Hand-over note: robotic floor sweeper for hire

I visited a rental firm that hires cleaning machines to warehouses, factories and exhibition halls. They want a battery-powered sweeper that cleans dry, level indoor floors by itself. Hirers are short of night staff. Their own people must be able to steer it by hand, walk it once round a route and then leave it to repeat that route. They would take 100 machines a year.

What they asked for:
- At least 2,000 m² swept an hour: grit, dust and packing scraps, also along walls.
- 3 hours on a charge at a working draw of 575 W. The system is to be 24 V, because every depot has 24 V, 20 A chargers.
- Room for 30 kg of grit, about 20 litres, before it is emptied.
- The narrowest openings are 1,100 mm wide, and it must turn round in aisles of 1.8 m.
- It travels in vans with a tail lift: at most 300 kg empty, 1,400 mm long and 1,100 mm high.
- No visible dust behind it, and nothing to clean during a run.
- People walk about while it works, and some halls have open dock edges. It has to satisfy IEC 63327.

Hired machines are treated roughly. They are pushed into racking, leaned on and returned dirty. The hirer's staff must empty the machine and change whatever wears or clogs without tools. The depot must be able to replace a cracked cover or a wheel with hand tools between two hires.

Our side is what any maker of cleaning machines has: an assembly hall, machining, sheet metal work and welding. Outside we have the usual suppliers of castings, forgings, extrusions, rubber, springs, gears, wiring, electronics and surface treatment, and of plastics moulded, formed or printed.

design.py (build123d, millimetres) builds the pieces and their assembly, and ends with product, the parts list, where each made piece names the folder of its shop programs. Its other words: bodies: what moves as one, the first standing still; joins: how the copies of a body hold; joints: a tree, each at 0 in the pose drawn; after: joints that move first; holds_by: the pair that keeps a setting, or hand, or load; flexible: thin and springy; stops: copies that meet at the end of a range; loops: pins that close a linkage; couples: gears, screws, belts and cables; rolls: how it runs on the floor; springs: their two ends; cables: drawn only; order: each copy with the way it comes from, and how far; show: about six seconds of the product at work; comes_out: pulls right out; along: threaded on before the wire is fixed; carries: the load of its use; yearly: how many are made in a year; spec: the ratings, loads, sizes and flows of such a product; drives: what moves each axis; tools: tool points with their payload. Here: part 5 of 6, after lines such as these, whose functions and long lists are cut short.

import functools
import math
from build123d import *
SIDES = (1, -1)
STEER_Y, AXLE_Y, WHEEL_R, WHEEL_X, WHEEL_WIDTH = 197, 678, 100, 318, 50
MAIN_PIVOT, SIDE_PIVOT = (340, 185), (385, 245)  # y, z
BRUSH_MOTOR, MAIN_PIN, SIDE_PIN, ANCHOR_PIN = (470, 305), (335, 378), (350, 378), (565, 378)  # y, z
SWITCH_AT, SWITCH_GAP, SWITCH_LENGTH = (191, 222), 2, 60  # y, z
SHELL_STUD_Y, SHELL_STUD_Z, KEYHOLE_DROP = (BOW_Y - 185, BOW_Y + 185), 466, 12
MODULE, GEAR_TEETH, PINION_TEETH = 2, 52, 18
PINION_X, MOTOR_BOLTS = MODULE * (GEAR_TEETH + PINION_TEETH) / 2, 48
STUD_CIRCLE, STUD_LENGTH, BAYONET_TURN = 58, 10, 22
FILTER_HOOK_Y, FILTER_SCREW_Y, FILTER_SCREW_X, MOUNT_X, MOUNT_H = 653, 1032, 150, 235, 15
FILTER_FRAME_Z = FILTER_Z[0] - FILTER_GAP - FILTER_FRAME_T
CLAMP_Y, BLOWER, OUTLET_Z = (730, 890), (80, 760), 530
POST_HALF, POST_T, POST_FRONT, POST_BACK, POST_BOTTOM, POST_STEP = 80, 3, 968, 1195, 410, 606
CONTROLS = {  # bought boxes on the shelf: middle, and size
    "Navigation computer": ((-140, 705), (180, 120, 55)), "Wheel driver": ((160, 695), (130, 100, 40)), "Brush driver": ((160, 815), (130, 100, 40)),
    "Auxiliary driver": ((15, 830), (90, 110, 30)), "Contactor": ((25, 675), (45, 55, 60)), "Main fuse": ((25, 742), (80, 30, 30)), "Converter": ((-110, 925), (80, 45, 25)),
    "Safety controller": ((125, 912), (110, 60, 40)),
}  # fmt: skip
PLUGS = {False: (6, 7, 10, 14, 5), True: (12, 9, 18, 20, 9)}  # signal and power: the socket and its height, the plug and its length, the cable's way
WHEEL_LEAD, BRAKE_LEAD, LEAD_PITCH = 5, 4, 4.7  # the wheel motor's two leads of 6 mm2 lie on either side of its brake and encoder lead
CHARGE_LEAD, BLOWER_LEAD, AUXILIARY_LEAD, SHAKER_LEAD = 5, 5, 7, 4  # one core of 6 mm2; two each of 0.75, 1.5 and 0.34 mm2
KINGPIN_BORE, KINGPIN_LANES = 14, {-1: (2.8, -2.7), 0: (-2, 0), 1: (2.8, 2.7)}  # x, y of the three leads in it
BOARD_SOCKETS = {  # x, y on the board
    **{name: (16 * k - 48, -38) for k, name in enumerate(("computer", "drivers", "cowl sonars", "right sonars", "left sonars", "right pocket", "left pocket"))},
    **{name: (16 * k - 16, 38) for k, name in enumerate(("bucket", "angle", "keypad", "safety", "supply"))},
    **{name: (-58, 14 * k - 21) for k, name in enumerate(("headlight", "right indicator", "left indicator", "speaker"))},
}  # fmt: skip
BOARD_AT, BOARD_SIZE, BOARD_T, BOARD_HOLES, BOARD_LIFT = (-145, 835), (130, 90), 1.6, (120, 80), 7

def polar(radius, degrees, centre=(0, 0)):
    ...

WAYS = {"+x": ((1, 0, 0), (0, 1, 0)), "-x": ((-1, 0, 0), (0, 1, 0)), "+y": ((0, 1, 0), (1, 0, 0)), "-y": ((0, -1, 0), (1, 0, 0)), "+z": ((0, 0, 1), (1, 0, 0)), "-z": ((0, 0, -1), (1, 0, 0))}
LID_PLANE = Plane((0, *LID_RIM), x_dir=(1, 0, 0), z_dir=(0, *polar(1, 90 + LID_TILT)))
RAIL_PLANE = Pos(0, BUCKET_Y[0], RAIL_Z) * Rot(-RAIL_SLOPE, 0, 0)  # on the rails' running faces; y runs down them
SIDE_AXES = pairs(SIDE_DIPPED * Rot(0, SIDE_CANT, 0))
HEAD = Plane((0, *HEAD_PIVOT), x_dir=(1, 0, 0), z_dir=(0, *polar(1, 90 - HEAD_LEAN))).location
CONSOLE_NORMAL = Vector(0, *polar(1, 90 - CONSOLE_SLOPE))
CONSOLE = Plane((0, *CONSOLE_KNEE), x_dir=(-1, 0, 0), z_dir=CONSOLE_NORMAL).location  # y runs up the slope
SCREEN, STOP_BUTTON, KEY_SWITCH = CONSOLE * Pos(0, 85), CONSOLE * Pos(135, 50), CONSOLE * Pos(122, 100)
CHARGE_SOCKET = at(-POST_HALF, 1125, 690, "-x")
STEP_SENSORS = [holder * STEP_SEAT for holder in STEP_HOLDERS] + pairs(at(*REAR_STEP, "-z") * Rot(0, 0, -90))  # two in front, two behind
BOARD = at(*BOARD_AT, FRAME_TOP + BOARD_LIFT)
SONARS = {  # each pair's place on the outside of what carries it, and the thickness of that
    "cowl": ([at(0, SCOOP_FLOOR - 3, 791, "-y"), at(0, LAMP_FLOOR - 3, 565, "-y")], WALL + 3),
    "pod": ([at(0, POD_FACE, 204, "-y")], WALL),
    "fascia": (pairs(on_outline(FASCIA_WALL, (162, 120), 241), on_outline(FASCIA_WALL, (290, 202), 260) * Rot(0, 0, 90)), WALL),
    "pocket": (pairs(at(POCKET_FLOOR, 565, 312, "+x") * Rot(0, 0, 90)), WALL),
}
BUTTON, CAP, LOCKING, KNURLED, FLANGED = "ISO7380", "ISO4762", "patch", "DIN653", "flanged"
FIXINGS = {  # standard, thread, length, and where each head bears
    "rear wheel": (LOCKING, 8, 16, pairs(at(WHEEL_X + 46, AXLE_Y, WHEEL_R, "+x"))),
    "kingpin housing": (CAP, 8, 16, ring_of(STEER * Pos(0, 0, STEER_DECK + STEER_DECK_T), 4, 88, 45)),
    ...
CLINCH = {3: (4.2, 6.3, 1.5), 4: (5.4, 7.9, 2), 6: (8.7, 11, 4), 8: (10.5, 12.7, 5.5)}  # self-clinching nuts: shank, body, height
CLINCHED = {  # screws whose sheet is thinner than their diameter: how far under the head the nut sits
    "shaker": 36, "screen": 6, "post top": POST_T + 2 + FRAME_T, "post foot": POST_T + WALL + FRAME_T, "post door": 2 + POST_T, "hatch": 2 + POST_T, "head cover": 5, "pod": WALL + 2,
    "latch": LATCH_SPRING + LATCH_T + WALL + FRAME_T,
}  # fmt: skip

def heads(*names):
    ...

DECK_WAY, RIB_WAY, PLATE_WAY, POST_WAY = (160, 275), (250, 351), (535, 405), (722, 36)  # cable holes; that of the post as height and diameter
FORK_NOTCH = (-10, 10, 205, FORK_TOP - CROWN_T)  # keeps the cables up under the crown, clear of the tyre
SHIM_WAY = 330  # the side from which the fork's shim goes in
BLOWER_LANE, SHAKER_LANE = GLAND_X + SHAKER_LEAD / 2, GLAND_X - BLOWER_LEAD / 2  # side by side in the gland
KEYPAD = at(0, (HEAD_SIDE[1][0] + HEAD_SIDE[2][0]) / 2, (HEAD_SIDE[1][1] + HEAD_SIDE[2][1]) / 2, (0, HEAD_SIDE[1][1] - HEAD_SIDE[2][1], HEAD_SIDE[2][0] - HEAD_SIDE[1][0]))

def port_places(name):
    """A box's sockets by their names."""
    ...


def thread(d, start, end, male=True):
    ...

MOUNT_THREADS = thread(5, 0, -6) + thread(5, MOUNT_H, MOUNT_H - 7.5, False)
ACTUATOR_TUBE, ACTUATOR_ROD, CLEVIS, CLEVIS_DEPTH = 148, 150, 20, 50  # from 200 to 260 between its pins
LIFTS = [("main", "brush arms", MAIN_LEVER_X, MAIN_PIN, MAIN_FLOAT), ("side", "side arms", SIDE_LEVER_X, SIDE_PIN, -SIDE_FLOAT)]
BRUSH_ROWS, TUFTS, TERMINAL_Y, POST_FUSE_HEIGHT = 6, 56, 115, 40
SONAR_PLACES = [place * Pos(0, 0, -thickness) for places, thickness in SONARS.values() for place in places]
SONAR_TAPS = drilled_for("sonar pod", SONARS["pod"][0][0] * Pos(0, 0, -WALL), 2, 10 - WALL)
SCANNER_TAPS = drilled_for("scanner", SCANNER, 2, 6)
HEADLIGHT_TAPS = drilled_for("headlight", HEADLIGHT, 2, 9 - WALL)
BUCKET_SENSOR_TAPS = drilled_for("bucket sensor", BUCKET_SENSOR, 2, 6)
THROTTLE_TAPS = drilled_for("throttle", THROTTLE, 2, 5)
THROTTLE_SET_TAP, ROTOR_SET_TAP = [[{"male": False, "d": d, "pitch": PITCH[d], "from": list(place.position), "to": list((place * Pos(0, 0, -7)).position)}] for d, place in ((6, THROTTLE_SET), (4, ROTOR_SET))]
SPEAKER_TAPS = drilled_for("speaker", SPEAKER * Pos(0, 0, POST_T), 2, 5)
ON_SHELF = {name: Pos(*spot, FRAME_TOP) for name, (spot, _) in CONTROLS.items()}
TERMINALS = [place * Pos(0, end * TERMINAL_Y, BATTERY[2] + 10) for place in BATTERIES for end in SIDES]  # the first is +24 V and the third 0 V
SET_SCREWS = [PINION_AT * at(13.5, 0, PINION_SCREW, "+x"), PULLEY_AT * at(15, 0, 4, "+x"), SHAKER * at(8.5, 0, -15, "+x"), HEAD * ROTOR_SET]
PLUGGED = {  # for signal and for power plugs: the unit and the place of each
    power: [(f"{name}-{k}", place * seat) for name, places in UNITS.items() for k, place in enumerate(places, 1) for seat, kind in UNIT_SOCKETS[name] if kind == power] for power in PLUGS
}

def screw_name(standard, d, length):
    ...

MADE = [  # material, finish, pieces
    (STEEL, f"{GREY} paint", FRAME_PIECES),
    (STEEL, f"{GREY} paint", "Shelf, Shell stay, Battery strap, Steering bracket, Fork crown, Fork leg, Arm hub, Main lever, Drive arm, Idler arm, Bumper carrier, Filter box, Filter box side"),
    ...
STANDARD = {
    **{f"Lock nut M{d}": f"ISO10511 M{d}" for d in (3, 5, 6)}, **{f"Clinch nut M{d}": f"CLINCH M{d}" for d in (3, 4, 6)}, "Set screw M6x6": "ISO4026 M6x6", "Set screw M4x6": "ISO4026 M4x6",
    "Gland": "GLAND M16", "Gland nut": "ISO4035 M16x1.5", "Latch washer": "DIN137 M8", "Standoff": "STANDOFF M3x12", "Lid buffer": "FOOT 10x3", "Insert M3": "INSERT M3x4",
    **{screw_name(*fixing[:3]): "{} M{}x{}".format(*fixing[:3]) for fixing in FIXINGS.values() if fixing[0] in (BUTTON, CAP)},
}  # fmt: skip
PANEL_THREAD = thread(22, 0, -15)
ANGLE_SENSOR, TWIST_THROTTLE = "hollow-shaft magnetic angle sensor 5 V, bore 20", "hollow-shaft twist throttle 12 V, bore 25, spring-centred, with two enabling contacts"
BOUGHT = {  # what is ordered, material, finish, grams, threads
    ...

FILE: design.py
    "Shaft bush": ("flanged plain bush 20 x 23 x 7", "acetal (POM)", "grey plastic", 2), "Pivot bush": ("flanged plain bush 10 x 12 x 9", "acetal (POM)", "grey plastic", 1),
    "Bar bush": ("flanged plain bush 25 x 28 x 5", "acetal (POM)", "black plastic", 2), "Pivot screw": ("shoulder screw ISO 7379 10 x 10, M8", "steel", "blackened steel", 20, thread(8, -10, -23)),
    "Clevis screw": ("shoulder screw ISO 7379 8 x 20, M6", "steel", "blackened steel", 16, thread(6, -CLEVIS, -CLEVIS - 11)),
    "Brush stud": ("shoulder screw ISO 7379 6 x 10, M5", "steel", "blackened steel", 6, thread(5, -STUD_LENGTH, -STUD_LENGTH - 9.5)),
    "Idler pin": ("clevis pin 6 x 36, with hole", "steel", "zinc steel", 9), "Idler clip": ("R-clip 1.2 for a pin of 6", "spring steel", "zinc steel", 0.6),
    "Clinch nut M8": ("self-clinching nut M8", "steel", "zinc steel", 4, thread(8, -0.9, CLINCH[8][2], False)),
    **{screw_name(LOCKING, d, length): (f"button head screw ISO 7380 M{d} x {length} with nylon locking patch", "steel", "zinc steel", grams, thread(d, 0, -length)) for d, length, grams in ((6, 12, 4), (8, 16, 9), (8, 20, 10))},
    screw_name(FLANGED, 5, 10): ("flanged button head screw ISO 7380-2 M5 x 10", "steel", "zinc steel", 3, thread(5, 0, -10)),
    **{screw_name(KNURLED, d, length): (f"knurled screw DIN 653 M{d} x {length} with nylon locking patch", "steel", "zinc steel", grams, thread(d, 0, -length)) for d, length, grams in ((5, 16, 14), (6, 10, 20))},
    "Rubber mount": ("rubber mount 15 x 15, M5 stud and M5 socket", "rubber", "black rubber", 9, MOUNT_THREADS), "Cable clip": ("P-clip for 5 cable", "PA6", "black plastic", 1),
    "Grommet": ("rubber grommet for a hole of 28", "rubber", "black rubber", 3), "Post grommet": ("rubber grommet for a hole of 36", "rubber", "black rubber", 5),
    "Head grommet": ("rubber grommet for a hole of 14", "rubber", "black rubber", 1), "Fork grommet": ("rubber grommet for a notch of 20 x 7", "rubber", "black rubber", 2),
    "Panel grommet": ("rubber grommet for a hole of 14 in 6 sheet", "rubber", "black rubber", 1), "Door grommet": ("rubber grommet for a hole of 14 in 3 sheet", "rubber", "black rubber", 1),
    "Riser tie": ("screw-mount saddle with cable tie 250", "PA6", "black plastic", 4), "Nose tie": ("screw-mount saddle with cable tie 140", "PA6", "black plastic", 2),
    "Plug": ("keyed moulded plug, size 6", "rubber", "black rubber", 3), "Power plug": ("keyed moulded plug, size 12, 100 A", "rubber", "black rubber", 15),
    "Hook sleeve": ("spacer sleeve 8 x 5.3 x 8", "steel", "zinc steel", 2), "Hook washer": ("large washer ISO 7093 M5", "steel", "zinc steel", 1),
    "Edge trim": ("rubber edge trim for 5 sheet, 215 long", "rubber", "black rubber", 5),
    "Rod collar": ("spacer sleeve 22 x 6.4 x 6", "steel", "zinc steel", 16), "Frame spacer": ("spacer sleeve 10 x 5.3 x 4", "steel", "zinc steel", 2),
    "Long spacer": ("spacer sleeve 8 x 4.3 x 30", "steel", "zinc steel", 8), "Grip": ("handlebar grip for 25 tube", "rubber", "black rubber", 30),
    "Navigation computer": ("fanless computer 12 V 25 W with gyro and modem", "aluminium", "black paint", 1300),
    "Wheel driver": ("two-channel servo driver 24 V 2 x 30 A with two-channel safe stop input", "aluminium", "aluminium", 550),
    "Brush driver": ("four-channel motor driver 24 V, 30 A and 3 x 10 A, with enable input", "aluminium", "aluminium", 550),
    "Auxiliary driver": ("three-channel reversing driver 24 V 3 x 5 A with fuse 15 A", "aluminium", "aluminium", 300),
    "Contactor": ("contactor 100 A with mirror contact and precharge resistor, coil 12 V 2.4 W", "PBT", "black plastic", 350), "Main fuse": ("fuse block with main breaker 80 A as isolator, charge fuse 25 A and control fuse 10 A", "PBT", "black plastic", 90),
    "Converter": ("DC converter 24 V to 12 V 8 A", "aluminium", "aluminium", 180),
    "Safety controller": ("two-channel safety controller 12 V 3 W, PL d, with encoder input and outputs for contactor, drive enables and a 24 V brake", "PBT", "yellow plastic", 260),
    "Touch screen": ("touch panel 7 inch, 12 V 5 W", "ABS", "black plastic", 450), "Keypad": ("membrane keypad with RS-485 encoder, self-adhesive", "PET", "dark grey plastic", 15),
    "Emergency stop": ("emergency stop button 22 mm, two break contacts 24 V 6 A", "PA6", "red plastic", 60, PANEL_THREAD),
    "Key switch": ("key switch 22 mm, off, run and push, 24 V 10 A", "zinc", "chrome", 70, PANEL_THREAD), "Charge socket": ("charging socket 22 mm, 24 V 20 A, with cap and a break contact that the plug opens", "PA6", "black plastic", 50, PANEL_THREAD),
    "Camera": ("barrel camera M22, 12 V 2 W", "aluminium", "#6d7076 plastic", 60, PANEL_THREAD), "Lock ring": ("lock ring M22 x 1.5", "PA6", "black plastic", 2, thread(22, 0, -5, False)),
    "Speaker": ("melody sounder 12 V 1.5 W, with threaded inserts", "ABS", "black plastic", 160, SPEAKER_TAPS), "Angle sensor": (ANGLE_SENSOR, "PBT", "black plastic", 45),
    "Sensor rotor": (ANGLE_SENSOR, "aluminium", "aluminium", 25, ROTOR_SET_TAP),
    "Throttle": (TWIST_THROTTLE, "aluminium", "black paint", 90, THROTTLE_TAPS), "Throttle rotor": (TWIST_THROTTLE, "aluminium", "aluminium", 50, THROTTLE_SET_TAP),
    "Laser scanner": ("laser range finder 270 degrees, 12 V 4 W", "PC", "black plastic", 130, SCANNER_TAPS), "Headlight": ("LED headlight 12 V 5 W, with threaded inserts", "PC", "#e4f1fb plastic", 110, HEADLIGHT_TAPS),
    "Indicator lamp": ("LED bar 12 V 2 W, amber, self-adhesive", "PC", "white plastic", 30),
    "Sonar": ("ultrasonic sensor 12 V 0.3 W, sender and receiver, with threaded inserts", "ABS", "#77797d plastic", 45, SONAR_TAPS), "Sonar sleeve": ("rubber sleeve 35 x 20 x 8", "rubber", "black rubber", 6),
    "Step sensor": ("laser distance sensor 12 V 0.8 W, range 1 m, 5 ms, with two safety outputs", "ABS", "black plastic", 25),
    "Bucket sensor": ("optical proximity sensor 12 V 0.4 W, with threaded inserts", "ABS", "black plastic", 20, BUCKET_SENSOR_TAPS),
    "Bumper switch": ("inductive safety switch M12 x 60, 10 to 30 V, range 4, two outputs that open when its target leaves", "stainless steel", "steel", 30, thread(12, 0, -SWITCH_LENGTH)),
    "Switch nut": ("thin nut M12 x 1, 17 across flats", "stainless steel", "steel", 4, thread(12, 0, 4, False)),
}  # fmt: skip


def screws_of(*names):
    """The copies that belong to these groups of screws."""
    found = []
    for name in names:
        size, before = FIXINGS[name][:3], list(FIXINGS)[: list(FIXINGS).index(name)]
        first = 1 + sum(len(heads(other)) for other in before if FIXINGS[other][:3] == size)
        found += [f"{screw_name(*size)}-{first + k}" for k in range(len(heads(name)))]
    return found


def clinch_nuts_of(name):
    d, before = FIXINGS[name][1], list(CLINCHED)[: list(CLINCHED).index(name)]
    first = 1 + sum(len(heads(other)) for other in before if FIXINGS[other][1] == d)
    return [f"Clinch nut M{d}-{first + k}" for k in range(len(heads(name)))]


def copies(text):
    """ "Kingpin, Fork leg 1 2" stands for Kingpin-1, Fork leg-1 and Fork leg-2."""
    found = []
    for words in (item.split() for item in text.split(",")):
        found += [" ".join(w for w in words if not w.isdigit()) + "-" + n for n in [w for w in words if w.isdigit()] or ["1"]]
    return found


def joined(kind, first, others):
    return [[a, b, kind] for a in copies(first) for b in copies(others)]


def joined_in_turn(kind, firsts, seconds):
    return [[a, b, kind] for a, b in zip(copies(firsts), copies(seconds))]


PLUG_COPIES = [(unit, f"{'Power plug' if power else 'Plug'}-{k}", place, power) for power in PLUGS for k, (unit, place) in enumerate(PLUGGED[power], 1)]


def plugs_of(units):
    return [copy for unit, copy, _, _ in PLUG_COPIES if unit in copies(units)]


def way_of(direction):
    return list(WAYS[direction][0]) if isinstance(direction, str) else [round(v, 4) + 0.0 for v in (direction.z_axis.direction if isinstance(direction, Location) else Vector(direction).normalized())]


def put(names, direction=None, travel=None, **words):
    """One step of the order; the direction is an axis, a vector or the z axis of a place."""
    listed = [names] if names[0] == "@" else copies(names) if isinstance(names, str) else names
    return {"put": listed, **({"from": way_of(direction), "travel": travel} if direction else {}), **words}


def each(names, direction, travel):
    return [put([name], direction, travel) for name in copies(names)]


def from_both_sides(names, travel, inward=False):
    """A left and a right copy, each from its own side."""
    return [put([name], "+-"[(k + inward) % 2] + "x", travel) for k, name in enumerate(copies(names))]


def screwed(*names, part=slice(None)):
    """Steps that drive these screws, those of one direction together."""
    steps = []
    for name in names:
        ways = {}
        for copy, place in zip(screws_of(name)[part], heads(name)[part]):
            ways.setdefault(tuple(way_of(place)), []).append(copy)
        steps += [put(group, way, FIXINGS[name][2] + 2) for way, group in ways.items()]
    return steps


def screwed_singly(name):
    return [step for k in range(len(heads(name))) for step in screwed(name, part=half(k, 1))]


def clinched(name, part=slice(None)):
    return [put([copy], -place.z_axis.direction, 3) for copy, place in zip(clinch_nuts_of(name)[part], heads(name)[part])]


def plugged(units):
    """Steps that push these units' plugs on, those of one direction together."""
    ways = {}
    for unit, copy, place, _ in PLUG_COPIES:
        if unit in copies(units):
            ways.setdefault(tuple(way_of(place)), []).append(copy)
    return [put(group, way, 10) for way, group in ways.items()]


def group(name, *steps):
    return {"group": name, "steps": [step for item in steps for step in (item if isinstance(item, list) else [item])]}


def bearing(kind, number, direction, travel):
    return put(f"{kind} bearing inner ring {number}, {kind} bearing outer ring {number}", direction, travel)


def sonars_fitted(numbers):
    """Each pair comes from inside its cover; its sleeves go on from outside."""
    steps, names, places = [], screws_of(*[f"sonar {name}" for name in SONARS]), SONAR_PLACES
    for n in numbers:
        out = places[n - 1].z_axis.direction
        steps += [put(f"Sonar {n}", -out, 14), put(names[2 * n - 2 : 2 * n], out, 14), put(f"Sonar sleeve {2 * n - 1} {2 * n}", out, 12), *plugged(f"Sonar {n}")]
    return steps


def half(k, count):
    return slice(k * count, (k + 1) * count)


def rear_wheel(k):
    n, out, back = k + 1, "+-"[k] + "x", "-+"[k] + "x"
    steps = [put(f"Wheel centre {n}"), put(f"Rear tyre {n}", out, 60), bearing("Wheel", 2 * n - 1, back, 20), put(f"Wheel spacer {n}", out, 40), bearing("Wheel", 2 * n, out, 22)]
    return [group(f"wheel {n}", steps), put(f"@wheel {n}", out, 60), put(f"Wheel washer {n}", out, 10), *screwed("rear wheel", part=half(k, 1))]


def brush_arm_fitted(k):
    n, out, back = k + 1, "+-"[k] + "x", "-+"[k] + "x"
    steps = [
        put(("Drive arm", "Idler arm")[k]), put(f"Arm hub {n}", out, 40), put(f"Brush housing {n}", out, 45), *screwed("brush bearing", part=half(k, 3)),
        bearing("Brush", 2 * n - 1, back, 12), put(f"Bearing spacer {n}", out, 36), bearing("Brush", 2 * n, out, 12),
        put(f"Brush spindle {n}", back, 65), put(f"Drive pin {n}", "+z", 70),
        *([put("Pulley key", "+y", 8), put("Brush pulley", out, 22)] if k == 0 else [put("Idler collar", out, 22)]),
        put(f"Large washer {n}", out, 10), *screwed("spindle", part=half(k, 1)),
    ]  # fmt: skip
    if k == 0:
        steps += [put("Brush motor, Brush motor shaft", back, 35), *screwed("brush motor"), put("Motor key", "+y", 8), put("Motor pulley", out, 26), put("Set screw M4x6 2", "+y", 20)]
        steps.append(put("Belt", in_place="wound"))  # it is laid on with the motor slid down, and the motor is then drawn up
    fastening = [put("Hub pin 1", "+z", 34), *plugged("Brush motor")] if k == 0 else [put("Idler pin", "+z", 40), put("Idler clip", "+y", 14)]
    return [group(f"brush arm {n}", steps), put(f"@brush arm {n}", out, 200 if k == 0 else 70), *fastening]


def side_arm_fitted(k):
    n, out, up = k + 1, "+-"[k] + "x", SIDE_AXES[k].z_axis.direction
    return [
        put(f"Side gearmotor {n}, Side gearmotor shaft {n}", up, 40), *screwed("side motor", part=half(k, 3)), put(f"Side brush hub {n}", -up, 22), put(f"Brush pin {n}", SIDE_AXES[k].y_axis.direction, 30),
        put(f"Brush stud {3 * k + 1} {3 * k + 2} {3 * k + 3}", -up, 12), put(f"Cable clip {n}", out, 10), *screwed("cable clip", part=half(k, 1)),
    ]  # fmt: skip


def side_brush_fitted(k):
    return put(f"Side brush {k + 1}", -SIDE_AXES[k].z_axis.direction, 40, turn={"at": list(SIDE_AXES[k].position), "axis": way_of(SIDE_AXES[k]), "angle": -SIDES[k] * BAYONET_TURN})


def fascia_fitted(k):
    side, n = ("left", "right")[k], k + 1
    inward = Vector(-1 + 2 * k, 1, 0)
    steps = [put(f"Fascia {side}"), put(f"Indicator lens {side}", inward, 12), put(f"Indicator lamp {n}", "+z", 60), *sonars_fitted((4 + 2 * k, 5 + 2 * k))]
    behind = -STEP_SENSORS[k].z_axis.direction
    steps += [group(f"step sensor {n}", put(f"Step holder {n}"), put(f"Insert M3 {2 * k + 1} {2 * k + 2}", behind, 6), put(f"Step sensor {n}", behind, 10), screwed("step sensor", part=half(k, 2)))]
    steps += [put(f"@step sensor {n}", "+z", 70), *plugged(f"Step sensor {n}, Indicator lamp {n}")]
    return [group(f"fascia {side}", steps), put(f"@fascia {side}", "+-"[k] + "x", 260), *screwed("fascia side", "fascia front", part=half(k, 1))]


def shell_fitted(k):
    side = ("left", "right")[k]
    steps = group(f"shell {side}", put(f"Side shell {side}"), put(f"Shell stud {2 * k + 1} {2 * k + 2}", "-+"[k] + "x", 20))
    return [steps, put(f"@shell {side}", path=[[0, 0, KEYHOLE_DROP], [SIDES[k] * 280, 0, 0]])]


CROSS_MEMBERS = "Steering deck, Battery deck, Cross beam, Filter deck, Throw wall, Brush hood"
WELDS = [  # MIG fillet welds, made before the coat; arms and levers in a jig that locates on their hubs and shafts
    *joined("weld", "Side plate left, Side plate right", f"{CROSS_MEMBERS}, Rear axle, Cowl bridge, Apron"), *joined("weld", "Deck rib 1 2", "Steering deck, Battery deck, Nose plate, Pivot bar"),
    *joined("weld", "Cross beam", "Battery deck, Filter deck, Anchor lug 1 2"), *joined("weld", "Throw wall", "Filter deck, Brush hood, Apron"), *joined("weld", "Apron gusset 1 2 3", "Throw wall, Apron"),
    *joined("weld", "Side plate left", "Bucket rail 1, Bucket guide 1, Axle bracket 1, Fascia stay 1, Lid rest 1, Step lug 1, Panel lug 1 2 3 4"),
    *joined("weld", "Side plate right", "Bucket rail 2, Bucket guide 2, Axle bracket 2, Fascia stay 2, Lid rest 2, Step lug 2"),
    *joined("weld", "Rear axle", "Axle bracket 1 2"), *joined("weld", "Steering deck", "Guide bracket 1 2, Steering stop"), *joined("weld", "Cowl bridge", "Cowl stay 1 2"),
    *joined("weld", "Nose plate", "Cowl lug 1 2"), *joined("weld", "Shelf", "Shell stay 1 2"), *joined("weld", "Bumper carrier", "Bumper arm 1 2"), *joined("weld", "Filter clamp 2", "Shaker comb"),
    *joined("weld", "Fork crown", "Fork leg 1 2"), *joined_in_turn("weld", "Arm hub 1 2 3", "Drive arm, Idler arm, Main lever"), *joined("weld", "Side shaft", "Side arm left, Side arm right, Side lever"),
    *joined("weld", "Filter box", "Filter box side 1 2"), *joined("weld", "Post top, Post web", "Post side, Post side left"), *joined("weld", "Pivot tube", "Post top, Post web"),
    *joined("weld", "Post foot", "Post side lower 1 2"), *joined_in_turn("weld", "Post side lower 1 2", "Post side left, Post side"), *joined("weld", "Head base", "Head side left, Head side"),
]  # fmt: skip
CLINCH_HOSTS = {
    "shaker": "Filter clamp 2", "screen": "Console", "post top": "Shelf", "post foot": "Filter deck", "post door": "Post foot, Post top", "hatch": "Post side left", "head cover": "Head base", "pod": "Pod bracket",
    "latch": "Filter deck",
}  # fmt: skip
PRESSED = [
    *joined("press", "Kingpin housing", "Kingpin bearing outer ring 1 2"), *joined_in_turn("press", "Wheel centre 1 1 2 2", "Wheel bearing outer ring 1 2 3 4"),
    *joined_in_turn("press", "Brush housing 1 1 2 2", "Brush bearing outer ring 1 2 3 4"), *joined_in_turn("press", "Wheel centre 1 2", "Rear tyre 1 2"),
    *joined_in_turn("press", "Side plate left, Side plate right, Pivot tube 1 1", "Shaft bush 1 2 3 4"), *joined_in_turn("press", "Bumper arm 1 2, Side plate left, Side plate right", "Pivot bush 1 2 3 4"),
    *joined_in_turn("press", "Head side left, Head side", "Bar bush 1 2"), *joined_in_turn("press", "Step holder 1 1 2 2", "Insert M3 1 2 3 4"), *joined_in_turn("press", "Battery 1 2 2", "Terminal boot 1 2 3"),
    *joined_in_turn("press", "Side plate right 1 1, Brush door", "Panel grommet 1 2, Door grommet"), *[[unit, copy, "press"] for unit, copy, _, _ in PLUG_COPIES],
    *joined_in_turn("press", "Hub pin 1 2", "Arm hub 1 3"), *joined("press", "Main shaft", "Hub pin 1 2"),
    *joined_in_turn("press", "Drive pin 1 2", "Brush spindle 1 2"), *joined_in_turn("press", "Brush pin 1 2 1 2", "Side brush hub 1 2, Side gearmotor shaft 1 2"),
    *joined("press", "Shelf", "Standoff 1 2 3 4"), *joined("press", "Handlebar", "Grip 1 2"),
    *[[f"Sonar-{k // 2 + 1}", f"Sonar sleeve-{k + 1}", "press"] for k in range(2 * len(SONAR_PLACES))],
    *[[host, nut, "press"] for name, hosts in CLINCH_HOSTS.items() for host, nut in zip(copies(hosts) * 4, clinch_nuts_of(name))],
    *joined_in_turn(
        "press", "Grommet 1 2 3 4 5, Post grommet, Head grommet, Edge trim 1 2",
        "Steering deck 1 1, Side plate left, Side plate right, Deck rib 1, Post top, Head base, Battery deck 1 1",
    ),
]  # fmt: skip
BONDED = [
    *joined_in_turn(  # by their own adhesive
        "glue", "Mouth gasket, Deck gasket, Filter gasket, Battery pad, Lid buffer 1 2, Keypad, Indicator lamp 1 2", "Throw wall, Filter frame 1 1, Battery strap, Lid rest 1 2, Head cover, Fascia left, Fascia right"
    ),
    *joined_in_turn("glue", "Indicator lens left, Indicator lens right, Hinge leaf 1 2", "Fascia left, Fascia right, Lid 1 1"),  # by methacrylate
    *joined_in_turn("glue", "Step holder 1 2, Shell stud 1 2 3 4", "Fascia left, Fascia right, Side shell left 1 1, Side shell right 1 1"),  # by epoxy, in a jig
    *joined("glue", "Side panel right", "Panel stud front, Panel stud rear, Door stud"), *joined("glue", "Filter frame", "Frame spacer 1 2"),
    *joined("glue", "Filter deck", "Filter box, Filter box side 1 2"),  # only a bead of neutral-curing (alkoxy) silicone sealant all round, which is cut to lift the box; the screws carry it
]  # fmt: skip
SNAPPED = [
    *joined_in_turn("snap", "Side brush 1 1 1 2 2 2", "Brush stud 1 2 3 4 5 6"), *joined_in_turn("snap", "Panel stud front, Panel stud rear, Door stud", "Panel grommet 1 2, Door grommet"),
]  # fmt: skip
HEAD_UP, HEAD_DOWN = HEAD.z_axis.direction, -HEAD.z_axis.direction
# Screws and set screws of the drives, wheels, bumper, skirts, handle and shaker are set with thread locker, which has no join of its own
# The side brushes turn off their studs, the filter comes out on its frame through the bucket's bay, and the batteries are reached under the lid.
ORDER = [
    group("beam", put("Cross beam"), put("Anchor lug 1 2", "-y", 30)), group("deck", put("Filter deck"), clinched("post foot"), clinched("latch")),
    group(
        "front deck", put("Steering deck"), put("Deck rib 1 2", "+z", 20), put("Nose plate", "-y", 60), put("Pivot bar", "+x", 320), put("Guide bracket 1 2", "-z", 20), put("Steering stop", "+z", 64),
        put("Cowl lug 1 2", "+z", 40),
    ),
    group("throw wall", put("Throw wall"), put("Apron", "+y", 20), put("Apron gusset 1 2 3", "+y", 50)),
    put("Side plate right"), put("@front deck", "+x", 560), put("Battery deck", "+x", 560), put("@beam", "+x", 560), put("@deck", "+x", 560), put("@throw wall", "+x", 560), put("Brush hood", "+x", 560),
    put("Side plate left", "+x", 40), *from_both_sides("Bucket rail 1 2", 30, True), *from_both_sides("Bucket guide 1 2", 60, True), put("Rear axle", "+x", 700), *from_both_sides("Axle bracket 1 2", 100),
    put("Panel lug 1 2 3 4", "+x", 40), *from_both_sides("Fascia stay 1 2, Step lug 1 2", 40), put("Cowl bridge", "+z", 40), put("Cowl stay 1 2", "+z", 40), put("Lid rest 1 2", "+z", 60), put("Lid buffer 1 2", LID_PLANE.z_dir, 10),
    put("Shaft bush 1, Pivot bush 4", "+x", 12), put("Shaft bush 2, Pivot bush 3", "-x", 12), put("Mouth gasket", "+y", 480), put("Bucket sensor", "-y", 20), *screwed("bucket sensor"), *plugged("Bucket sensor"),
    put("Step sensor 3 4", "+z", 20), *screwed("step sensor", part=slice(4, 8)), *plugged("Step sensor 3 4"),
    put("Grommet 1 2, Edge trim 1 2", "+z", 12), put("Grommet 3", "+x", 12), put("Grommet 4, Panel grommet 1 2", "-x", 12),
    *from_both_sides("Riser tie 1 2", 20, True), put("Nose tie 1 2", "-z", 20), *screwed("riser tie", "nose tie"),
    put("Lift actuator 2, Actuator rod 2", "-y", 520), put("Clevis screw 3", "-x", 130), put("Lock nut M6 3", "+x", 14),
    group("side arms", put("Side shaft"), put("Side lever", "-x", 110), from_both_sides("Side arm left, Side arm right", 20), side_arm_fitted(0), side_arm_fitted(1), put("Float block 2", "+x", 10)),
    put("@side arms", turn={"at": [0, *SIDE_PIVOT], "axis": [1, 0, 0], "angle": -10}, path=[[0, -33, -20], [0, 0, -400]]), *from_both_sides("Pivot screw 3 4", 26), put("Clevis screw 4", "-x", 130), put("Lock nut M6 4", "+x", 14),
    put("Lift actuator 1, Actuator rod 1", "-y", 520), put("Clevis screw 1", "+x", 360), put("Lock nut M6 1", "-x", 14),
    group("main lever", put("Main lever"), put("Arm hub 3", "+x", 30), put("Float block 1", "+x", 10)), put("@main lever", path=[[0, -14, 0], [0, 0, -400]]),
    put("Main shaft", "+x", 620), put("Hub pin 2", "-z", 34), put("Clevis screw 2", "+x", 360), put("Lock nut M6 2", "-x", 14), *plugged("Lift actuator 1 2, Side gearmotor 1 2"),
    *from_both_sides("Bumper switch 1 2", 60), *from_both_sides("Switch nut 1 3", 12), *from_both_sides("Switch nut 2 4", 22, True), *plugged("Bumper switch 1 2"),
    group("bumper", put("Bumper carrier"), put("Bumper arm 1 2", "+y", 40), from_both_sides("Pivot bush 1 2", 12, True), put("Guide rod 1 2", "+y", 20), screwed("guide front"), put("Bumper spring 1 2", "+y", 60)),
    put("@bumper", "-y", 300), *from_both_sides("Pivot screw 1 2", 26), put("Rod collar 1 2", "+y", 60), *screwed("guide rear"),
    put("Flap 1", "-y", 10), put("Flap strip 1", "-y", 10), put("Flap 2", "+y", 10), put("Flap strip 2", "+y", 10), *screwed("front flap", "rear flap"),
    put("Lock nut M5 1 2 3 4 5", "-y", 12), put("Lock nut M5 6 7 8 9 10", "+y", 12), *each("Side skirt 1, Skirt strip 1", "-x", 20), *screwed("left skirt"),
    group("steering", put("Kingpin housing"), bearing("Kingpin", 1, "-z", 20), put("Kingpin", "-z", 90), put("Kingpin spacer", "+z", 70), bearing("Kingpin", 2, "+z", 45)),
    put("@steering", "-z", 300), *screwed("kingpin housing"), put("Kingpin key", "+x", 10), put("Steering gear", "+z", 32), put("Kingpin circlip", "+z", 10),
    group(
        "steering motor", put("Steering bracket"), put("Steering motor, Steering motor shaft", "+z", 40), screwed("steering motor"), put("Pinion key", SET_SCREWS[0], 6), put("Steering pinion", "-z", 32),
        put("Set screw M4x6 1", SET_SCREWS[0], 10), put("Gear guard", "-z", 40), screwed("gear guard"),
    ),
    put("@steering motor", path=[[0, 0, 36], [0, 24, 0], [0, 0, 200]]), put("Mesh shim", "-y", 90), *screwed("steering bracket"), *plugged("Steering motor"), put("Grommet 5", "+x", 12),
    group("fork", put("Fork crown"), put("Fork leg 1 2", "-z", 20), put("Fork grommet", "-x", 12)), put("@fork", "-z", 220), *screwed("fork"), put("Lead guard", "-z", 20), *screwed("lead guard"),
    put("Wheel drive, Drive wheel, Brake lever", "-z", 200), put("Fork shim", (0, *polar(1, SHIM_WAY)), 100),
    put(screws_of("wheel drive")[:1], path=[[28, 0, 0], [0, 80, 0], [0, 0, -170]]), *screwed_singly("wheel drive")[1:3],
    put(screws_of("wheel drive")[3:4], path=[[-44, 0, 0], [0, 80, 0], [0, 0, -170]]), *screwed_singly("wheel drive")[4:], *plugged("Wheel drive"),
    *brush_arm_fitted(0), *rear_wheel(0), *rear_wheel(1), put("Main brush", path=[[-32, 0, 0], [0, -8, 0], [-560, 0, 0]]),
    group("brush door", put("Brush door"), put("Door grommet", "-x", 10), each("Side skirt 2, Skirt strip 2", "+x", 20), screwed("right skirt")),
    put("@brush door", path=[[-38, 0, 0], [0, -50, 0], [-100, 0, 0]]), *screwed("brush door"), *brush_arm_fitted(1),
    group("shaker", put("Shaker motor, Shaker motor shaft"), put("Eccentric", "-z", 18), put("Set screw M4x6 3", "+x", 12)),
    group("clamp", put("Filter clamp 2"), clinched("shaker"), put("Shaker comb", "-y", 10), put("Long spacer 1 2 3 4", "+z", 10), put("@shaker", "+z", 40), screwed("shaker"), plugged("Shaker motor")),
    put("Rubber mount 1 2 3 4", "+z", 300), put("Filter clamp 1", "+z", 400), put("@clamp", "+z", 400), *screwed("filter clamp"),
    group(
        "filter box", put("Filter box"), from_both_sides("Filter box side 1 2", 20), put("Gland", "-y", 12), put("Gland nut", "+y", 12), put("Blower, Impeller", "-z", 320), screwed("blower"), plugged("Blower"),
    ),
    put("@filter box", "+z", 340), *screwed("filter box"),
    put("Battery 1 2", "+z", 260), group("strap", put("Battery strap"), put("Battery pad", "-z", 20)), put("@strap", "+z", 260), *screwed("battery strap"), put("Post fuse, Terminal boot 1 2 3", "+z", 14),
    group(
        "shelf", put("Shelf"), clinched("post top"), put("Shell stay 1 2", "+z", 20), put("Standoff 1 2 3 4", "-z", 16), put(", ".join(CONTROLS), "+z", 80), screwed("controls"),
        put("Control board", "+z", 20), screwed("board"), plugged(", ".join(CONTROLS)),
    ),
    put("@shelf", "+z", 60), *screwed("shelf"),
    group(
        "console", put("Console"), clinched("screen"), put("Touch screen", CONSOLE, 30), screwed("screen"), put("Emergency stop, Key switch", CONSOLE, 48), put("Lock ring 1 2", -CONSOLE_NORMAL, 44),
        plugged("Touch screen"),
    ),
    put("@console", "+y", 200), *screwed("console"),
    group("lid", put("Lid"), put("Hinge leaf 1, Lid hinge left", "-x", 20), put("Hinge leaf 2, Lid hinge right", "+x", 20)), put("@lid", "-y", 900), *screwed("hinge"),
    group("pod", put("Pod bracket"), clinched("pod"), put("Laser scanner", "-y", 60), screwed("scanner"), plugged("Laser scanner")), put("@pod", "-y", 120), *screwed("pod bracket"),
    group("pod cover", put("Sensor pod"), sonars_fitted([3])), put("@pod cover", "-y", 120), *screwed("pod"),
    group(
        "cowl", put("Cowl"), put("Top plate", "-y", 160), put("Lamp plate", "-y", 40), screwed("top plate"), put("Lock nut M3 1 2", "+y", 8), sonars_fitted((1, 2)),
        put("Camera", "-y", 46), put("Lock ring 4", "+y", 40), put("Headlight", "+y", 14), screwed("headlight"), plugged("Camera, Headlight"),
    ),
    put("@cowl", "-y", 320), *screwed("cowl low", "cowl high"),
    put("Rear cover", "+y", 120), *screwed("rear cover"),
    put("Hook sleeve 1 2 3", "-z", 12), put("Hook washer 1 2 3", "-z", 12), *screwed("filter hook"),
    group("filter", put("Filter frame"), put("Filter gasket, Frame spacer 1 2", "+z", 10), put("Deck gasket", "-z", 12), put("Filter", "+z", 20)),
    put("@filter", turn={"at": [0, FILTER_HOOK_Y + 7.5, FILTER_FRAME_Z], "axis": [1, 0, 0], "angle": -12}, path=[[0, 18, 0], [0, 0, -75], [0, 460, 0]]), *screwed("filter frame"),
    group(
        "bucket", put("Bucket"), put("Bucket handle", "+y", 180), screwed("bucket handle"),
        [put(name, path=[[-side * 100, 0, 0], [0, -100, 0], [0, 0, 60]]) for side, name in zip((1, -1, 1, -1), ("Large washer 3 4", "Large washer 5 6", "Lock nut M6 5 6", "Lock nut M6 7 8"))],
    ),
    put("@bucket", RAIL_PLANE.y_axis.direction, 470), put("Bucket latch 1 2", "+y", 20), put("Latch washer 1 2", "+y", 10), *screwed("latch"),
    *fascia_fitted(0), *fascia_fitted(1), group("panel left", put("Side panel left"), sonars_fitted([8])), put("@panel left", "+x", 80), *screwed("panel"),
    *shell_fitted(0), *shell_fitted(1), *screwed("shell front", "shell top"),
    group("panel right", put("Side panel right"), put("Panel stud front, Panel stud rear, Door stud", "+x", 20), sonars_fitted([9])), put("@panel right", "-x", 120),
    put("Bumper cover", "-y", 300), *screwed("bumper wall", "bumper notch"),
    group(
        "head", put("Head base"), clinched("head cover"), from_both_sides("Head side left, Head side", 20), from_both_sides("Bar bush 1 2", 8), put("Head grommet", HEAD_UP, 8),
        put("Throttle, Throttle rotor", "-x", 10), screwed("throttle"), plugged("Throttle"), put("Handlebar", "+x", 280), put("Set screw M6x6 2", HEAD_UP, 10),
    ),
    group("head shaft", put("Head shaft"), screwed("head stop")),
    group("post top", put("Post top"), clinched("post door", slice(1, None, 2))), group("post foot", put("Post foot"), clinched("post door", slice(0, None, 2)), from_both_sides("Post side lower 1 2", 20)),
    group("post side", put("Post side left"), clinched("hatch")),
    group(
        "post", put("@post top"), put("Post side", "-x", 20), put("@post foot", "+x", 20), put("Pivot tube", HEAD_UP, 34), put("Post web", HEAD_DOWN, 12), put("@post side", "+x", 20),
        put("Speaker", path=[[0, 0, 70], [0, 130, 0]]), screwed("speaker"), plugged("Speaker"), put("Hatch", "+x", 10), screwed("hatch"),
        put("Shaft bush 3", HEAD_UP, 10), put("Shaft bush 4", HEAD_DOWN, 10), put("@head shaft", HEAD_UP, 86), put("Head washer", HEAD_DOWN, 54), put("Set collar", HEAD_DOWN, 54),
        put("Set screw M6x6", HEAD.y_axis.direction, 90), put("Long spacer 5 6", HEAD_DOWN, 20), put("Angle sensor, Sensor rotor", HEAD_DOWN, 30), screwed("angle sensor"),
        put("Set screw M4x6 4", HEAD.y_axis.direction, 90), plugged("Angle sensor"),
        put("@head", HEAD_UP, 20), screwed("head"), put("Head cover", HEAD_UP, 130), screwed("head cover"), put("Keypad", HEAD * KEYPAD, 10), from_both_sides("Grip 1 2", 75),
    ),
    put("@post", "+y", 150), *screwed("post top", "post foot"), put("Post grommet", "+y", 16),

    put("Charge socket", "-x", 42), put("Lock ring 3", path=[[40, 0, 0], [0, 100, 0]]), put("Post door", "+y", 50), *screwed("post door"),
    side_brush_fitted(0), side_brush_fitted(1),
]  # fmt: skip


def hinge_joint(name, on, place, moves=None, **words):
    return {"name": name, "type": "hinge", "on": on, "moves": moves or name, "at": list(place.position), "axis": way_of(place), **words}


def drive(joint, parts, rated, peak, speed, **words):
    return {"joint": joint, "by": copies(parts), "rated": rated, "peak": peak, "speed": speed, **words}


STEERING_RATIO = GEAR_TEETH / PINION_TEETH


def cable(d, colour, *points):
    """A cable along these corners, each rounded to a little over three diameters. A point lies on the frame unless it names its body."""
    spots, bodies = [Vector(*p[:3]) for p in map(tuple, points)], [p[3] if len(p) > 3 else "frame" for p in map(tuple, points)]
    ways = [(b - a).normalized() for a, b in zip(spots, spots[1:])]
    through = [(bodies[0], spots[0], ways[0])]
    for body, spot, before, after in zip(bodies[1:], spots[1:], ways, ways[1:]):
        back = 3.2 * d * math.tan(math.radians(before.get_angle(after)) / 2)
        through += [(body, spot - before * back, before), (body, spot + after * back, after)] if back > 0.5 else [(body, spot, after)]
    through.append((bodies[-1], spots[-1], ways[-1]))
    return {"d": d, "finish": f"{colour} rubber", "through": [[body, [round(v, 2) for v in spot], way_of(way)] for body, spot, way in through]}


def port(name, word, z=790):
    """The way down from that height to a socket on a box of the shelf."""
    return down_to(tuple((ON_SHELF[name] * port_places(name)[word] * Pos(0, 0, PLUGS[word[0].isupper()][1])).position), z)


def link(d, colour, first, second, z):
    """A cable from one box of the shelf to another."""
    return cable(d, colour, *port(*first, z)[::-1], *port(*second, z))


def lead(unit, way=(0, 0, 1), body="frame", k=None):
    """Straight out of a unit's socket: of several, the one that looks most nearly that way, or else number k."""
    found = [(place, power) for name, _, place, power in PLUG_COPIES if name == copies(unit)[0]]
    place, power = max(found, key=lambda seat: seat[0].z_axis.direction.dot(Vector(way))) if k is None else found[k]
    return [(*(place * Pos(0, 0, z)).position, body) for z in (PLUGS[power][1], 46 if power else 28)]


def down_to(point, z):
    return [(*point[:2], z), point]


def up_from(point, z):
    return down_to(point, z)[::-1]


def socket(name, z=790):
    """The way down to a socket of the control board."""
    return down_to(tuple((BOARD * Pos(*BOARD_SOCKETS[name], BOARD_T + 3)).position), z)


def terminal(k, z):
    """Up from a battery's post to that height."""
    return up_from(tuple((TERMINALS[k] * Pos(0, 0, 0 if k else POST_FUSE_HEIGHT)).position), z)


def riser(side, lane, low):
    """Up through the battery deck's slot from that height, and back along the batteries."""
    x, y, z = side * (217 + 11 * (lane % 3)), 346 + 14 * (lane // 3), 755 - 7 * (lane // 3)
    return [(x, y, low), (x, y, z), (x, 570, z), (x * 0.85, 630, 790)]


def behind(place, depth, reach, u=0, v=0):
    """Out of the back of a unit at that place."""
    return [tuple((place * Pos(u, v, -z)).position) for z in (depth, depth + reach)]


def side_cables(side, name):
    n, flip = (3 - side) // 2, lambda *points: [(side * p[0], *p[1:]) for p in points]
    front, flank = f"Sonar {2 + 2 * n}", f"Sonar {3 + 2 * n}"
    up_the_arm = [(258, 266, 198), (258, 286, 222), (258, 335, 222)]
    slack = [(298, 620, 385), (290, 740, 385), (290, 740, 300), (284, 640, 300), (284, 600, 405)] * (side < 0)  # lets the right panel be stood aside
    return [
        cable(4, "grey", *lead(flank), *flip((235, 270, 340)), *riser(side, 2, 390), *socket(f"{name} sonars")),
        cable(4, "grey", *lead(flank, (0, 0, -1)), *flip((222, 182, 198)), *lead(front, (side, 0, 0))[::-1]),
        cable(4, "grey", *lead(f"Sonar {7 + n}"), *flip(*slack, (290, *PLATE_WAY), (239, *PLATE_WAY)), *riser(side, 14, PLATE_WAY[1]), *socket(f"{name} pocket")),
        cable(4, "grey", *lead(f"Indicator lamp {n}"), *flip((228, 290, 372)), *riser(side, 1, 400), *socket(f"{name} indicator")),
        cable(4, "grey", *lead(f"Step sensor {n}"), *flip((245, 235, 385)), *riser(side, 3, 400), *port("Safety controller", f"{name} step", 800)),
        cable(4, "grey", *lead(f"Bumper switch {n}"), *flip((100, 265, 222), (162, 277, 230), (162, 277, 300), (218, 350, 315)), *riser(side, 4, 400), *port("Safety controller", f"{name} bumper", 805)),
        cable(4, "black", *lead(f"Side gearmotor {n}", body="side arms"), *flip(*[(*point, "side arms") for point in up_the_arm], (256, 352, 280), (250, 356, 340)), *riser(side, 5, 400), *port("Brush driver", name, 795)),
    ]  # fmt: skip


def traction_cable(k, colour, end):
    """From the motor through the fork's right leg and the lead guard, and up the hollow kingpin, where it twists."""
    x, y, bore = KINGPIN_LANES[k][0], STEER_Y + LEAD_PITCH * k, STEER_Y + KINGPIN_LANES[k][1]
    z, top = sum(FORK_NOTCH[2:]) / 2, RIB_WAY[1] - (WHEEL_LEAD + 1) * k
    start, out = [point[:3] for point in lead("Wheel drive", k=(0, -1, 1).index(k))]
    on_fork = [start, out, (out[0], y, z), (x, y, z), (x, bore, 228)]
    return cable(WHEEL_LEAD if k else BRAKE_LEAD, colour, *[(*point, "fork") for point in on_fork], (x, bore, top), (30, RIB_WAY[0], top), (160, RIB_WAY[0], top), *riser(1, 7 + k, 390), *port(*end))


def beside_batteries(x, z):
    return [(x, 238, z), (x, 560, z)]


def on_handle(*points):
    return [(*(HEAD * Pos(*p)).position, "handle") for p in points]


def through_post(x, z=0):
    return [(x, POST_FRONT + 45, 722 + z), (x, POST_FRONT - 30, 722 + z)]


# Rails: 24 V from the two batteries in series, through the 125 A fuse on the post and the 80 A breaker, which is also the isolator. Behind the contactor (100 A) hang the wheel driver (2 x 30 A),
# the brush driver (60 A) and the auxiliary driver (15 A). 24 V, fused at 10 A, through the key switch to the safety controller's brake output and to the converter; 12 V, 8 A from that
# to the computer and the control board, which feeds the safety controller and makes 5 V, 0.3 A. The charge socket is fused at 25 A.
# Both charge leads, the blower's cable and the auxiliary driver's feed end in power plugs.
# Wheel driver: wheel motor (13 A, 30 A peak) by two orange single-core leads of 6 mm2, fine-stranded, each with a 100 A power plug at both ends; steering motor and its encoder by one black cable.
# The wheel's three leads are threaded through fork, kingpin and deck rib before the plugs at their upper ends are crimped on.
# Brush driver: main brush motor (13 A), both side brush motors (2.5 A) and the blower (6 A). Auxiliary driver: both lift actuators (1.5 A) and the shaker (1.5 A).
# Control board: sonars, keypad, computer, drivers and safety controller on one RS-485 bus; bucket sensor and angle sensor on inputs; headlight, indicators and sounder on outputs.
# The board's plugs are JST XH, but for the 5 V angle sensor's (PH) and the supply's (VH), so that neither lead fits another socket.
# The drivers' bus runs from the board through the auxiliary driver and the brush driver to the wheel driver.
# The bus is terminated and biased on the board alone; each chain of sonars ends in a blanking plug. Computer: laser scanner, camera and touch screen.
# Safety controller, each on two channels and with no program of the board between: emergency stop, the charge socket's break contact, bumper switches, step sensors and the throttle's enabling contacts.
# It opens the wheel driver's safe stop input, the brush driver's enable and the contactor, whose mirror contact it watches, and drops the wheel's spring brake (grey lead, with the encoder).
# By that encoder it holds the speed to 0.15 m/s where scanner or sonars see something within 1 m, to 0.05 m/s where that lies within 0.3 m in the path of the covers,
# and to 0.3 m/s backward, which it allows only while the throttle is held. With the bumper pressed it allows only a creep backward.
# With the key at "push" it lifts the brake while the drives stay dead; with flat batteries the brake lever does that.
# A cable to a motor, lamp, sensor or switch has all its cores in one sheath; the small ties along its way are left out
SAFETY = "Safety controller"
CABLES = [
    cable(8, "red", *terminal(0, 770), *port("Main fuse", "In", 770)),
    cable(8, "black", *terminal(1, 700), *terminal(3, 700)[::-1]),
    cable(8, "black", *terminal(2, 725), (60, 620, 725), (100, 625, 775), *port("Wheel driver", "Minus", 775)),
    link(8, "red", ("Main fuse", "Out"), ("Contactor", "In"), 788), link(8, "red", ("Contactor", "Out"), ("Wheel driver", "Plus"), 788),
    link(8, "red", ("Wheel driver", "Plus out"), ("Brush driver", "Plus"), 768), link(8, "black", ("Wheel driver", "Minus out"), ("Brush driver", "Minus"), 768),
    link(4, "grey", ("Wheel driver", "bus"), ("Brush driver", "bus"), 750), link(4, "grey", ("Brush driver", "bus out"), ("Auxiliary driver", "bus"), 750),
    link(AUXILIARY_LEAD, "black", ("Brush driver", "Auxiliary"), ("Auxiliary driver", "Supply"), 765),
    link(3, "black", ("Converter", "minus"), ("Auxiliary driver", "minus"), 748), link(4, "black", ("Converter", "computer"), ("Navigation computer", "supply"), 770),
    link(4, "yellow", (SAFETY, "coil"), ("Contactor", "coil"), 778), link(4, "yellow", (SAFETY, "wheel stop"), ("Wheel driver", "stop"), 780), link(4, "yellow", (SAFETY, "brush stop"), ("Brush driver", "stop"), 752),
    cable(4, "grey", *port("Auxiliary driver", "board", 760)[::-1], *socket("drivers", 760)),
    cable(4, "black", *port("Converter", "board", 740)[::-1], *socket("supply", 740)),
    cable(4, "grey", *port("Navigation computer", "board", 765)[::-1], *socket("computer", 765)),
    cable(4, "grey", *port(SAFETY, "board", 755)[::-1], *socket("safety", 755)),
    cable(3, "red", *port("Main fuse", "key", 800)[::-1], (-100, 830, 800), *behind(KEY_SWITCH, 40, 25, 4)[::-1]),
    cable(3, "red", *behind(KEY_SWITCH, 40, 25, -4), *port("Converter", "key", 780)),
    cable(3, "yellow", *behind(KEY_SWITCH, 40, 25, 0, 5), *port(SAFETY, "key", 795)),
    cable(4, "yellow", *behind(STOP_BUTTON, 42, 25), *port(SAFETY, "button", 785)),
    cable(4, "black", *lead("Touch screen"), *port("Navigation computer", "screen", 810)),
    cable(CHARGE_LEAD, "red", *behind(CHARGE_SOCKET, 38, 40, -4), *through_post(9, 4), (25, 900, 745), *port("Main fuse", "Charge", 748)),
    cable(CHARGE_LEAD, "black", *behind(CHARGE_SOCKET, 38, 48, 4), *through_post(8, -6), (55, 890, 772), *port("Wheel driver", "Charge", 785)),
    cable(3, "yellow", *behind(CHARGE_SOCKET, 38, 40, 0, -6), *through_post(0, -1), (30, 925, 765), *port(SAFETY, "charge", 765)),
    cable(3, "grey", *lead("Bucket sensor"), (-239, 440, 370), *riser(-1, 11, 390), *socket("bucket")),
    cable(4, "grey", lead("Speaker")[0], (0, 1108, 640), *through_post(-8, -8), (-60, 900, 770), *socket("speaker", 770)),
    cable(3, "grey", *lead("Angle sensor"), *through_post(-9, 2), (-60, 905, 780), *socket("angle", 780)),
    cable(3, "grey", *on_handle((0, -15, 120.5), (0, -11.5, 108), (0, 16, 104), (0, 16, 60), (-2, 0, 35), (-2, 0, -10)), (HEAD * Pos(-2, 0, -110)).position, *through_post(-3, 10), (-50, 910, 790), *socket("keypad")),
    cable(3, "yellow", *lead("Throttle", body="handle"), *on_handle((2, 0, 35), (2, 0, -10)), (HEAD * Pos(2, 0, -110)).position, *through_post(3, 11), (30, 930, 775), *port(SAFETY, "throttle", 775)),
    traction_cable(-1, "orange", ("Wheel driver", "Wheel plus")), traction_cable(0, "grey", (SAFETY, "brake")), traction_cable(1, "orange", ("Wheel driver", "Wheel minus")),
    cable(7, "black", lead("Steering motor")[0], (PINION_X, STEER_Y, 600), *beside_batteries(198, 662), (170, 600, 770), *port("Wheel driver", "Steering", 770)),
    cable(7, "black", *lead("Brush motor", body="brush arms"), (72, BRUSH_MOTOR[0], 385, "brush arms"), (175, 420, 400), *riser(1, 13, 400), *port("Brush driver", "Main")),
    *[
        cable(4, "black", *lead(f"Lift actuator {n}", body=f"{name} actuator"), (x - 49, 520, 416, f"{name} actuator"), (x - 52, 470, 420), *riser(-1, lane, 420), *port("Auxiliary driver", name))
        for n, (name, _, x, _, _), lane in zip((1, 2), LIFTS, (9, 12))
    ],
    cable(BLOWER_LEAD, "black", lead("Blower")[0], (BLOWER_LANE, BLOWER[1], 600), (BLOWER_LANE, 618, 600), (BLOWER_LANE, 618, 810), *port("Brush driver", "Blower", 810)),
    cable(SHAKER_LEAD, "black", lead("Shaker motor")[0], (0, CLAMP_Y[1], 560), (SHAKER_LANE, 780, 600), (SHAKER_LANE, 618, 600), (SHAKER_LANE, 618, 765), (SHAKER_LANE, 760, 765), *port("Auxiliary driver", "shaker", 765)),
    cable(4, "grey", *lead("Sonar 1", (-1, 0, 0)), (-70, 310, 770), (-185, 380, 735), (-185, 600, 760), *socket("cowl sonars", 800)),
    cable(4, "grey", *lead("Sonar 2", (1, 0, 0)), (62, 130, 565), (62, 240, 700), (62, 264, 750), *lead("Sonar 1", (1, 0, 0))[::-1]),
    cable(4, "grey", *lead("Sonar 3", (1, 0, 0)), (62, 110, 204), (85, 142, 215), (85, 142, 340), (20, 150, 360), (-30, 172, 385), (-30, 172, 480), (-62, 110, 565), *lead("Sonar 2", (-1, 0, 0))[::-1]),
    cable(4, "grey", *lead("Headlight"), (-95, 200, 600), *beside_batteries(-190, 668), (-160, 630, 790), *socket("headlight")),
    cable(4, "grey", *lead("Camera"), (-105, 200, 580), *beside_batteries(-196, 660), (-120, 605, 770), *port("Navigation computer", "camera", 770)),
    cable(4, "grey", *lead("Laser scanner"), (-50, 113, 290), (-50, 115, 345), (-100, 175, 345), (-100, 200, 560), *beside_batteries(-202, 652), (-190, 605, 765), *port("Navigation computer", "scanner", 765)),
    *side_cables(1, "left"), *side_cables(-1, "right"),
    cable(4, "grey", *lead("Step sensor 3"), (280, 954, 430), (280, 954, 760), *port(SAFETY, "left rear", 760)),
    cable(4, "grey", *lead("Step sensor 4"), (-280, 954, 430), (-280, 954, 760), (-150, 925, 815), *port(SAFETY, "right rear", 815)),
]  # fmt: skip

product = {
    "name": "RcDC robot floor sweeper",
    "yearly": 100,
    "pieces": {
        **{name: {"folder": name.lower().replace(" ", "_"), "material": material, "finish": finish} for material, finish, names in MADE for name in names.split(", ")},
        **{name: {"bought": size, **({"finish": "zinc steel"} if size.startswith((BUTTON, CAP)) else {})} for name, size in STANDARD.items()},
        **{name: {**dict(zip(("bought", "material", "finish", "grams", "threads"), words)), **({"flexible": True} if name in ("Kingpin circlip", "Idler clip", "Head washer") else {})} for name, words in BOUGHT.items()},
    },
    "bodies": {
        "frame": copies("Side plate left, Side plate right"),
        "fork": copies("Kingpin, Kingpin bearing inner ring 1 2, Kingpin spacer, Kingpin key, Kingpin circlip, Steering gear, Fork crown, Fork leg 1 2, Fork grommet, Fork shim, Lead guard, Wheel drive")
        + screws_of("fork", "wheel drive", "lead guard")
        + plugs_of("Wheel drive"),
        "brake lever": copies("Brake lever"),
        "drive wheel": copies("Drive wheel"),
        "pinion": copies("Steering pinion, Steering motor shaft, Pinion key, Set screw M4x6 1"),
        "left wheel": copies("Wheel centre 1, Rear tyre 1, Wheel bearing outer ring 1 2"),
        "right wheel": copies("Wheel centre 2, Rear tyre 2, Wheel bearing outer ring 3 4"),
        "brush arms": copies("Main shaft, Arm hub 1 2 3, Hub pin 1 2, Idler pin, Idler clip, Main lever, Drive arm, Idler arm, Brush housing 1 2, Brush bearing outer ring 1 2 3 4, Brush motor, Belt")
        + screws_of("brush bearing", "brush motor")
        + plugs_of("Brush motor"),
        "main brush": copies("Main brush, Brush spindle 1 2, Drive pin 1 2, Brush bearing inner ring 1 2 3 4, Bearing spacer 1 2, Pulley key, Brush pulley, Idler collar, Large washer 1 2") + screws_of("spindle"),
        "brush rotor": copies("Brush motor shaft, Motor key, Motor pulley, Set screw M4x6 2"),
        "side arms": copies("Side shaft, Pivot screw 3 4, Side lever, Side arm left, Side arm right, Side gearmotor 1 2, Cable clip 1 2") + screws_of("side motor", "cable clip") + plugs_of("Side gearmotor 1 2"),
        "left brush": copies("Side brush 1, Side brush hub 1, Brush pin 1, Side gearmotor shaft 1, Brush stud 1 2 3"),
        "right brush": copies("Side brush 2, Side brush hub 2, Brush pin 2, Side gearmotor shaft 2, Brush stud 4 5 6"),
        "main actuator": copies("Lift actuator 1, Clevis screw 1, Lock nut M6 1") + plugs_of("Lift actuator 1"),
        "main rod": copies("Actuator rod 1, Clevis screw 2, Lock nut M6 2"),
        "main block": copies("Float block 1"),
        "side actuator": copies("Lift actuator 2, Clevis screw 3, Lock nut M6 3") + plugs_of("Lift actuator 2"),
        "side rod": copies("Actuator rod 2, Clevis screw 4, Lock nut M6 4"),
        "side block": copies("Float block 2"),
        "fan": copies("Impeller"),
        "shaker": copies("Shaker motor shaft, Eccentric, Set screw M4x6 3"),
        "bumper": copies("Bumper carrier, Bumper arm 1 2, Pivot bush 1 2, Bumper cover, Guide rod 1 2, Rod collar 1 2") + screws_of("guide front", "guide rear", "bumper wall", "bumper notch"),
        "handle": copies("Head shaft, Set collar, Set screw M6x6, Sensor rotor, Set screw M4x6 4, Head base, Head side left, Head side, Bar bush 1 2, Head cover, Head grommet, Keypad, Throttle")
        + screws_of("head", "head stop", "head cover", "throttle")
        + clinch_nuts_of("head cover")
        + plugs_of("Throttle"),
        "handlebar": copies("Handlebar, Grip 1 2, Throttle rotor, Set screw M6x6 2"),
        "lid": copies("Lid, Hinge leaf 1 2"),
        "bucket": copies("Bucket, Bucket handle, Large washer 3 4 5 6, Lock nut M6 5 6 7 8") + screws_of("bucket handle"),
        "left latch": copies("Bucket latch 1"),
        "right latch": copies("Bucket latch 2"),
    },
    "joins": [*WELDS, *PRESSED, *BONDED, *SNAPPED],
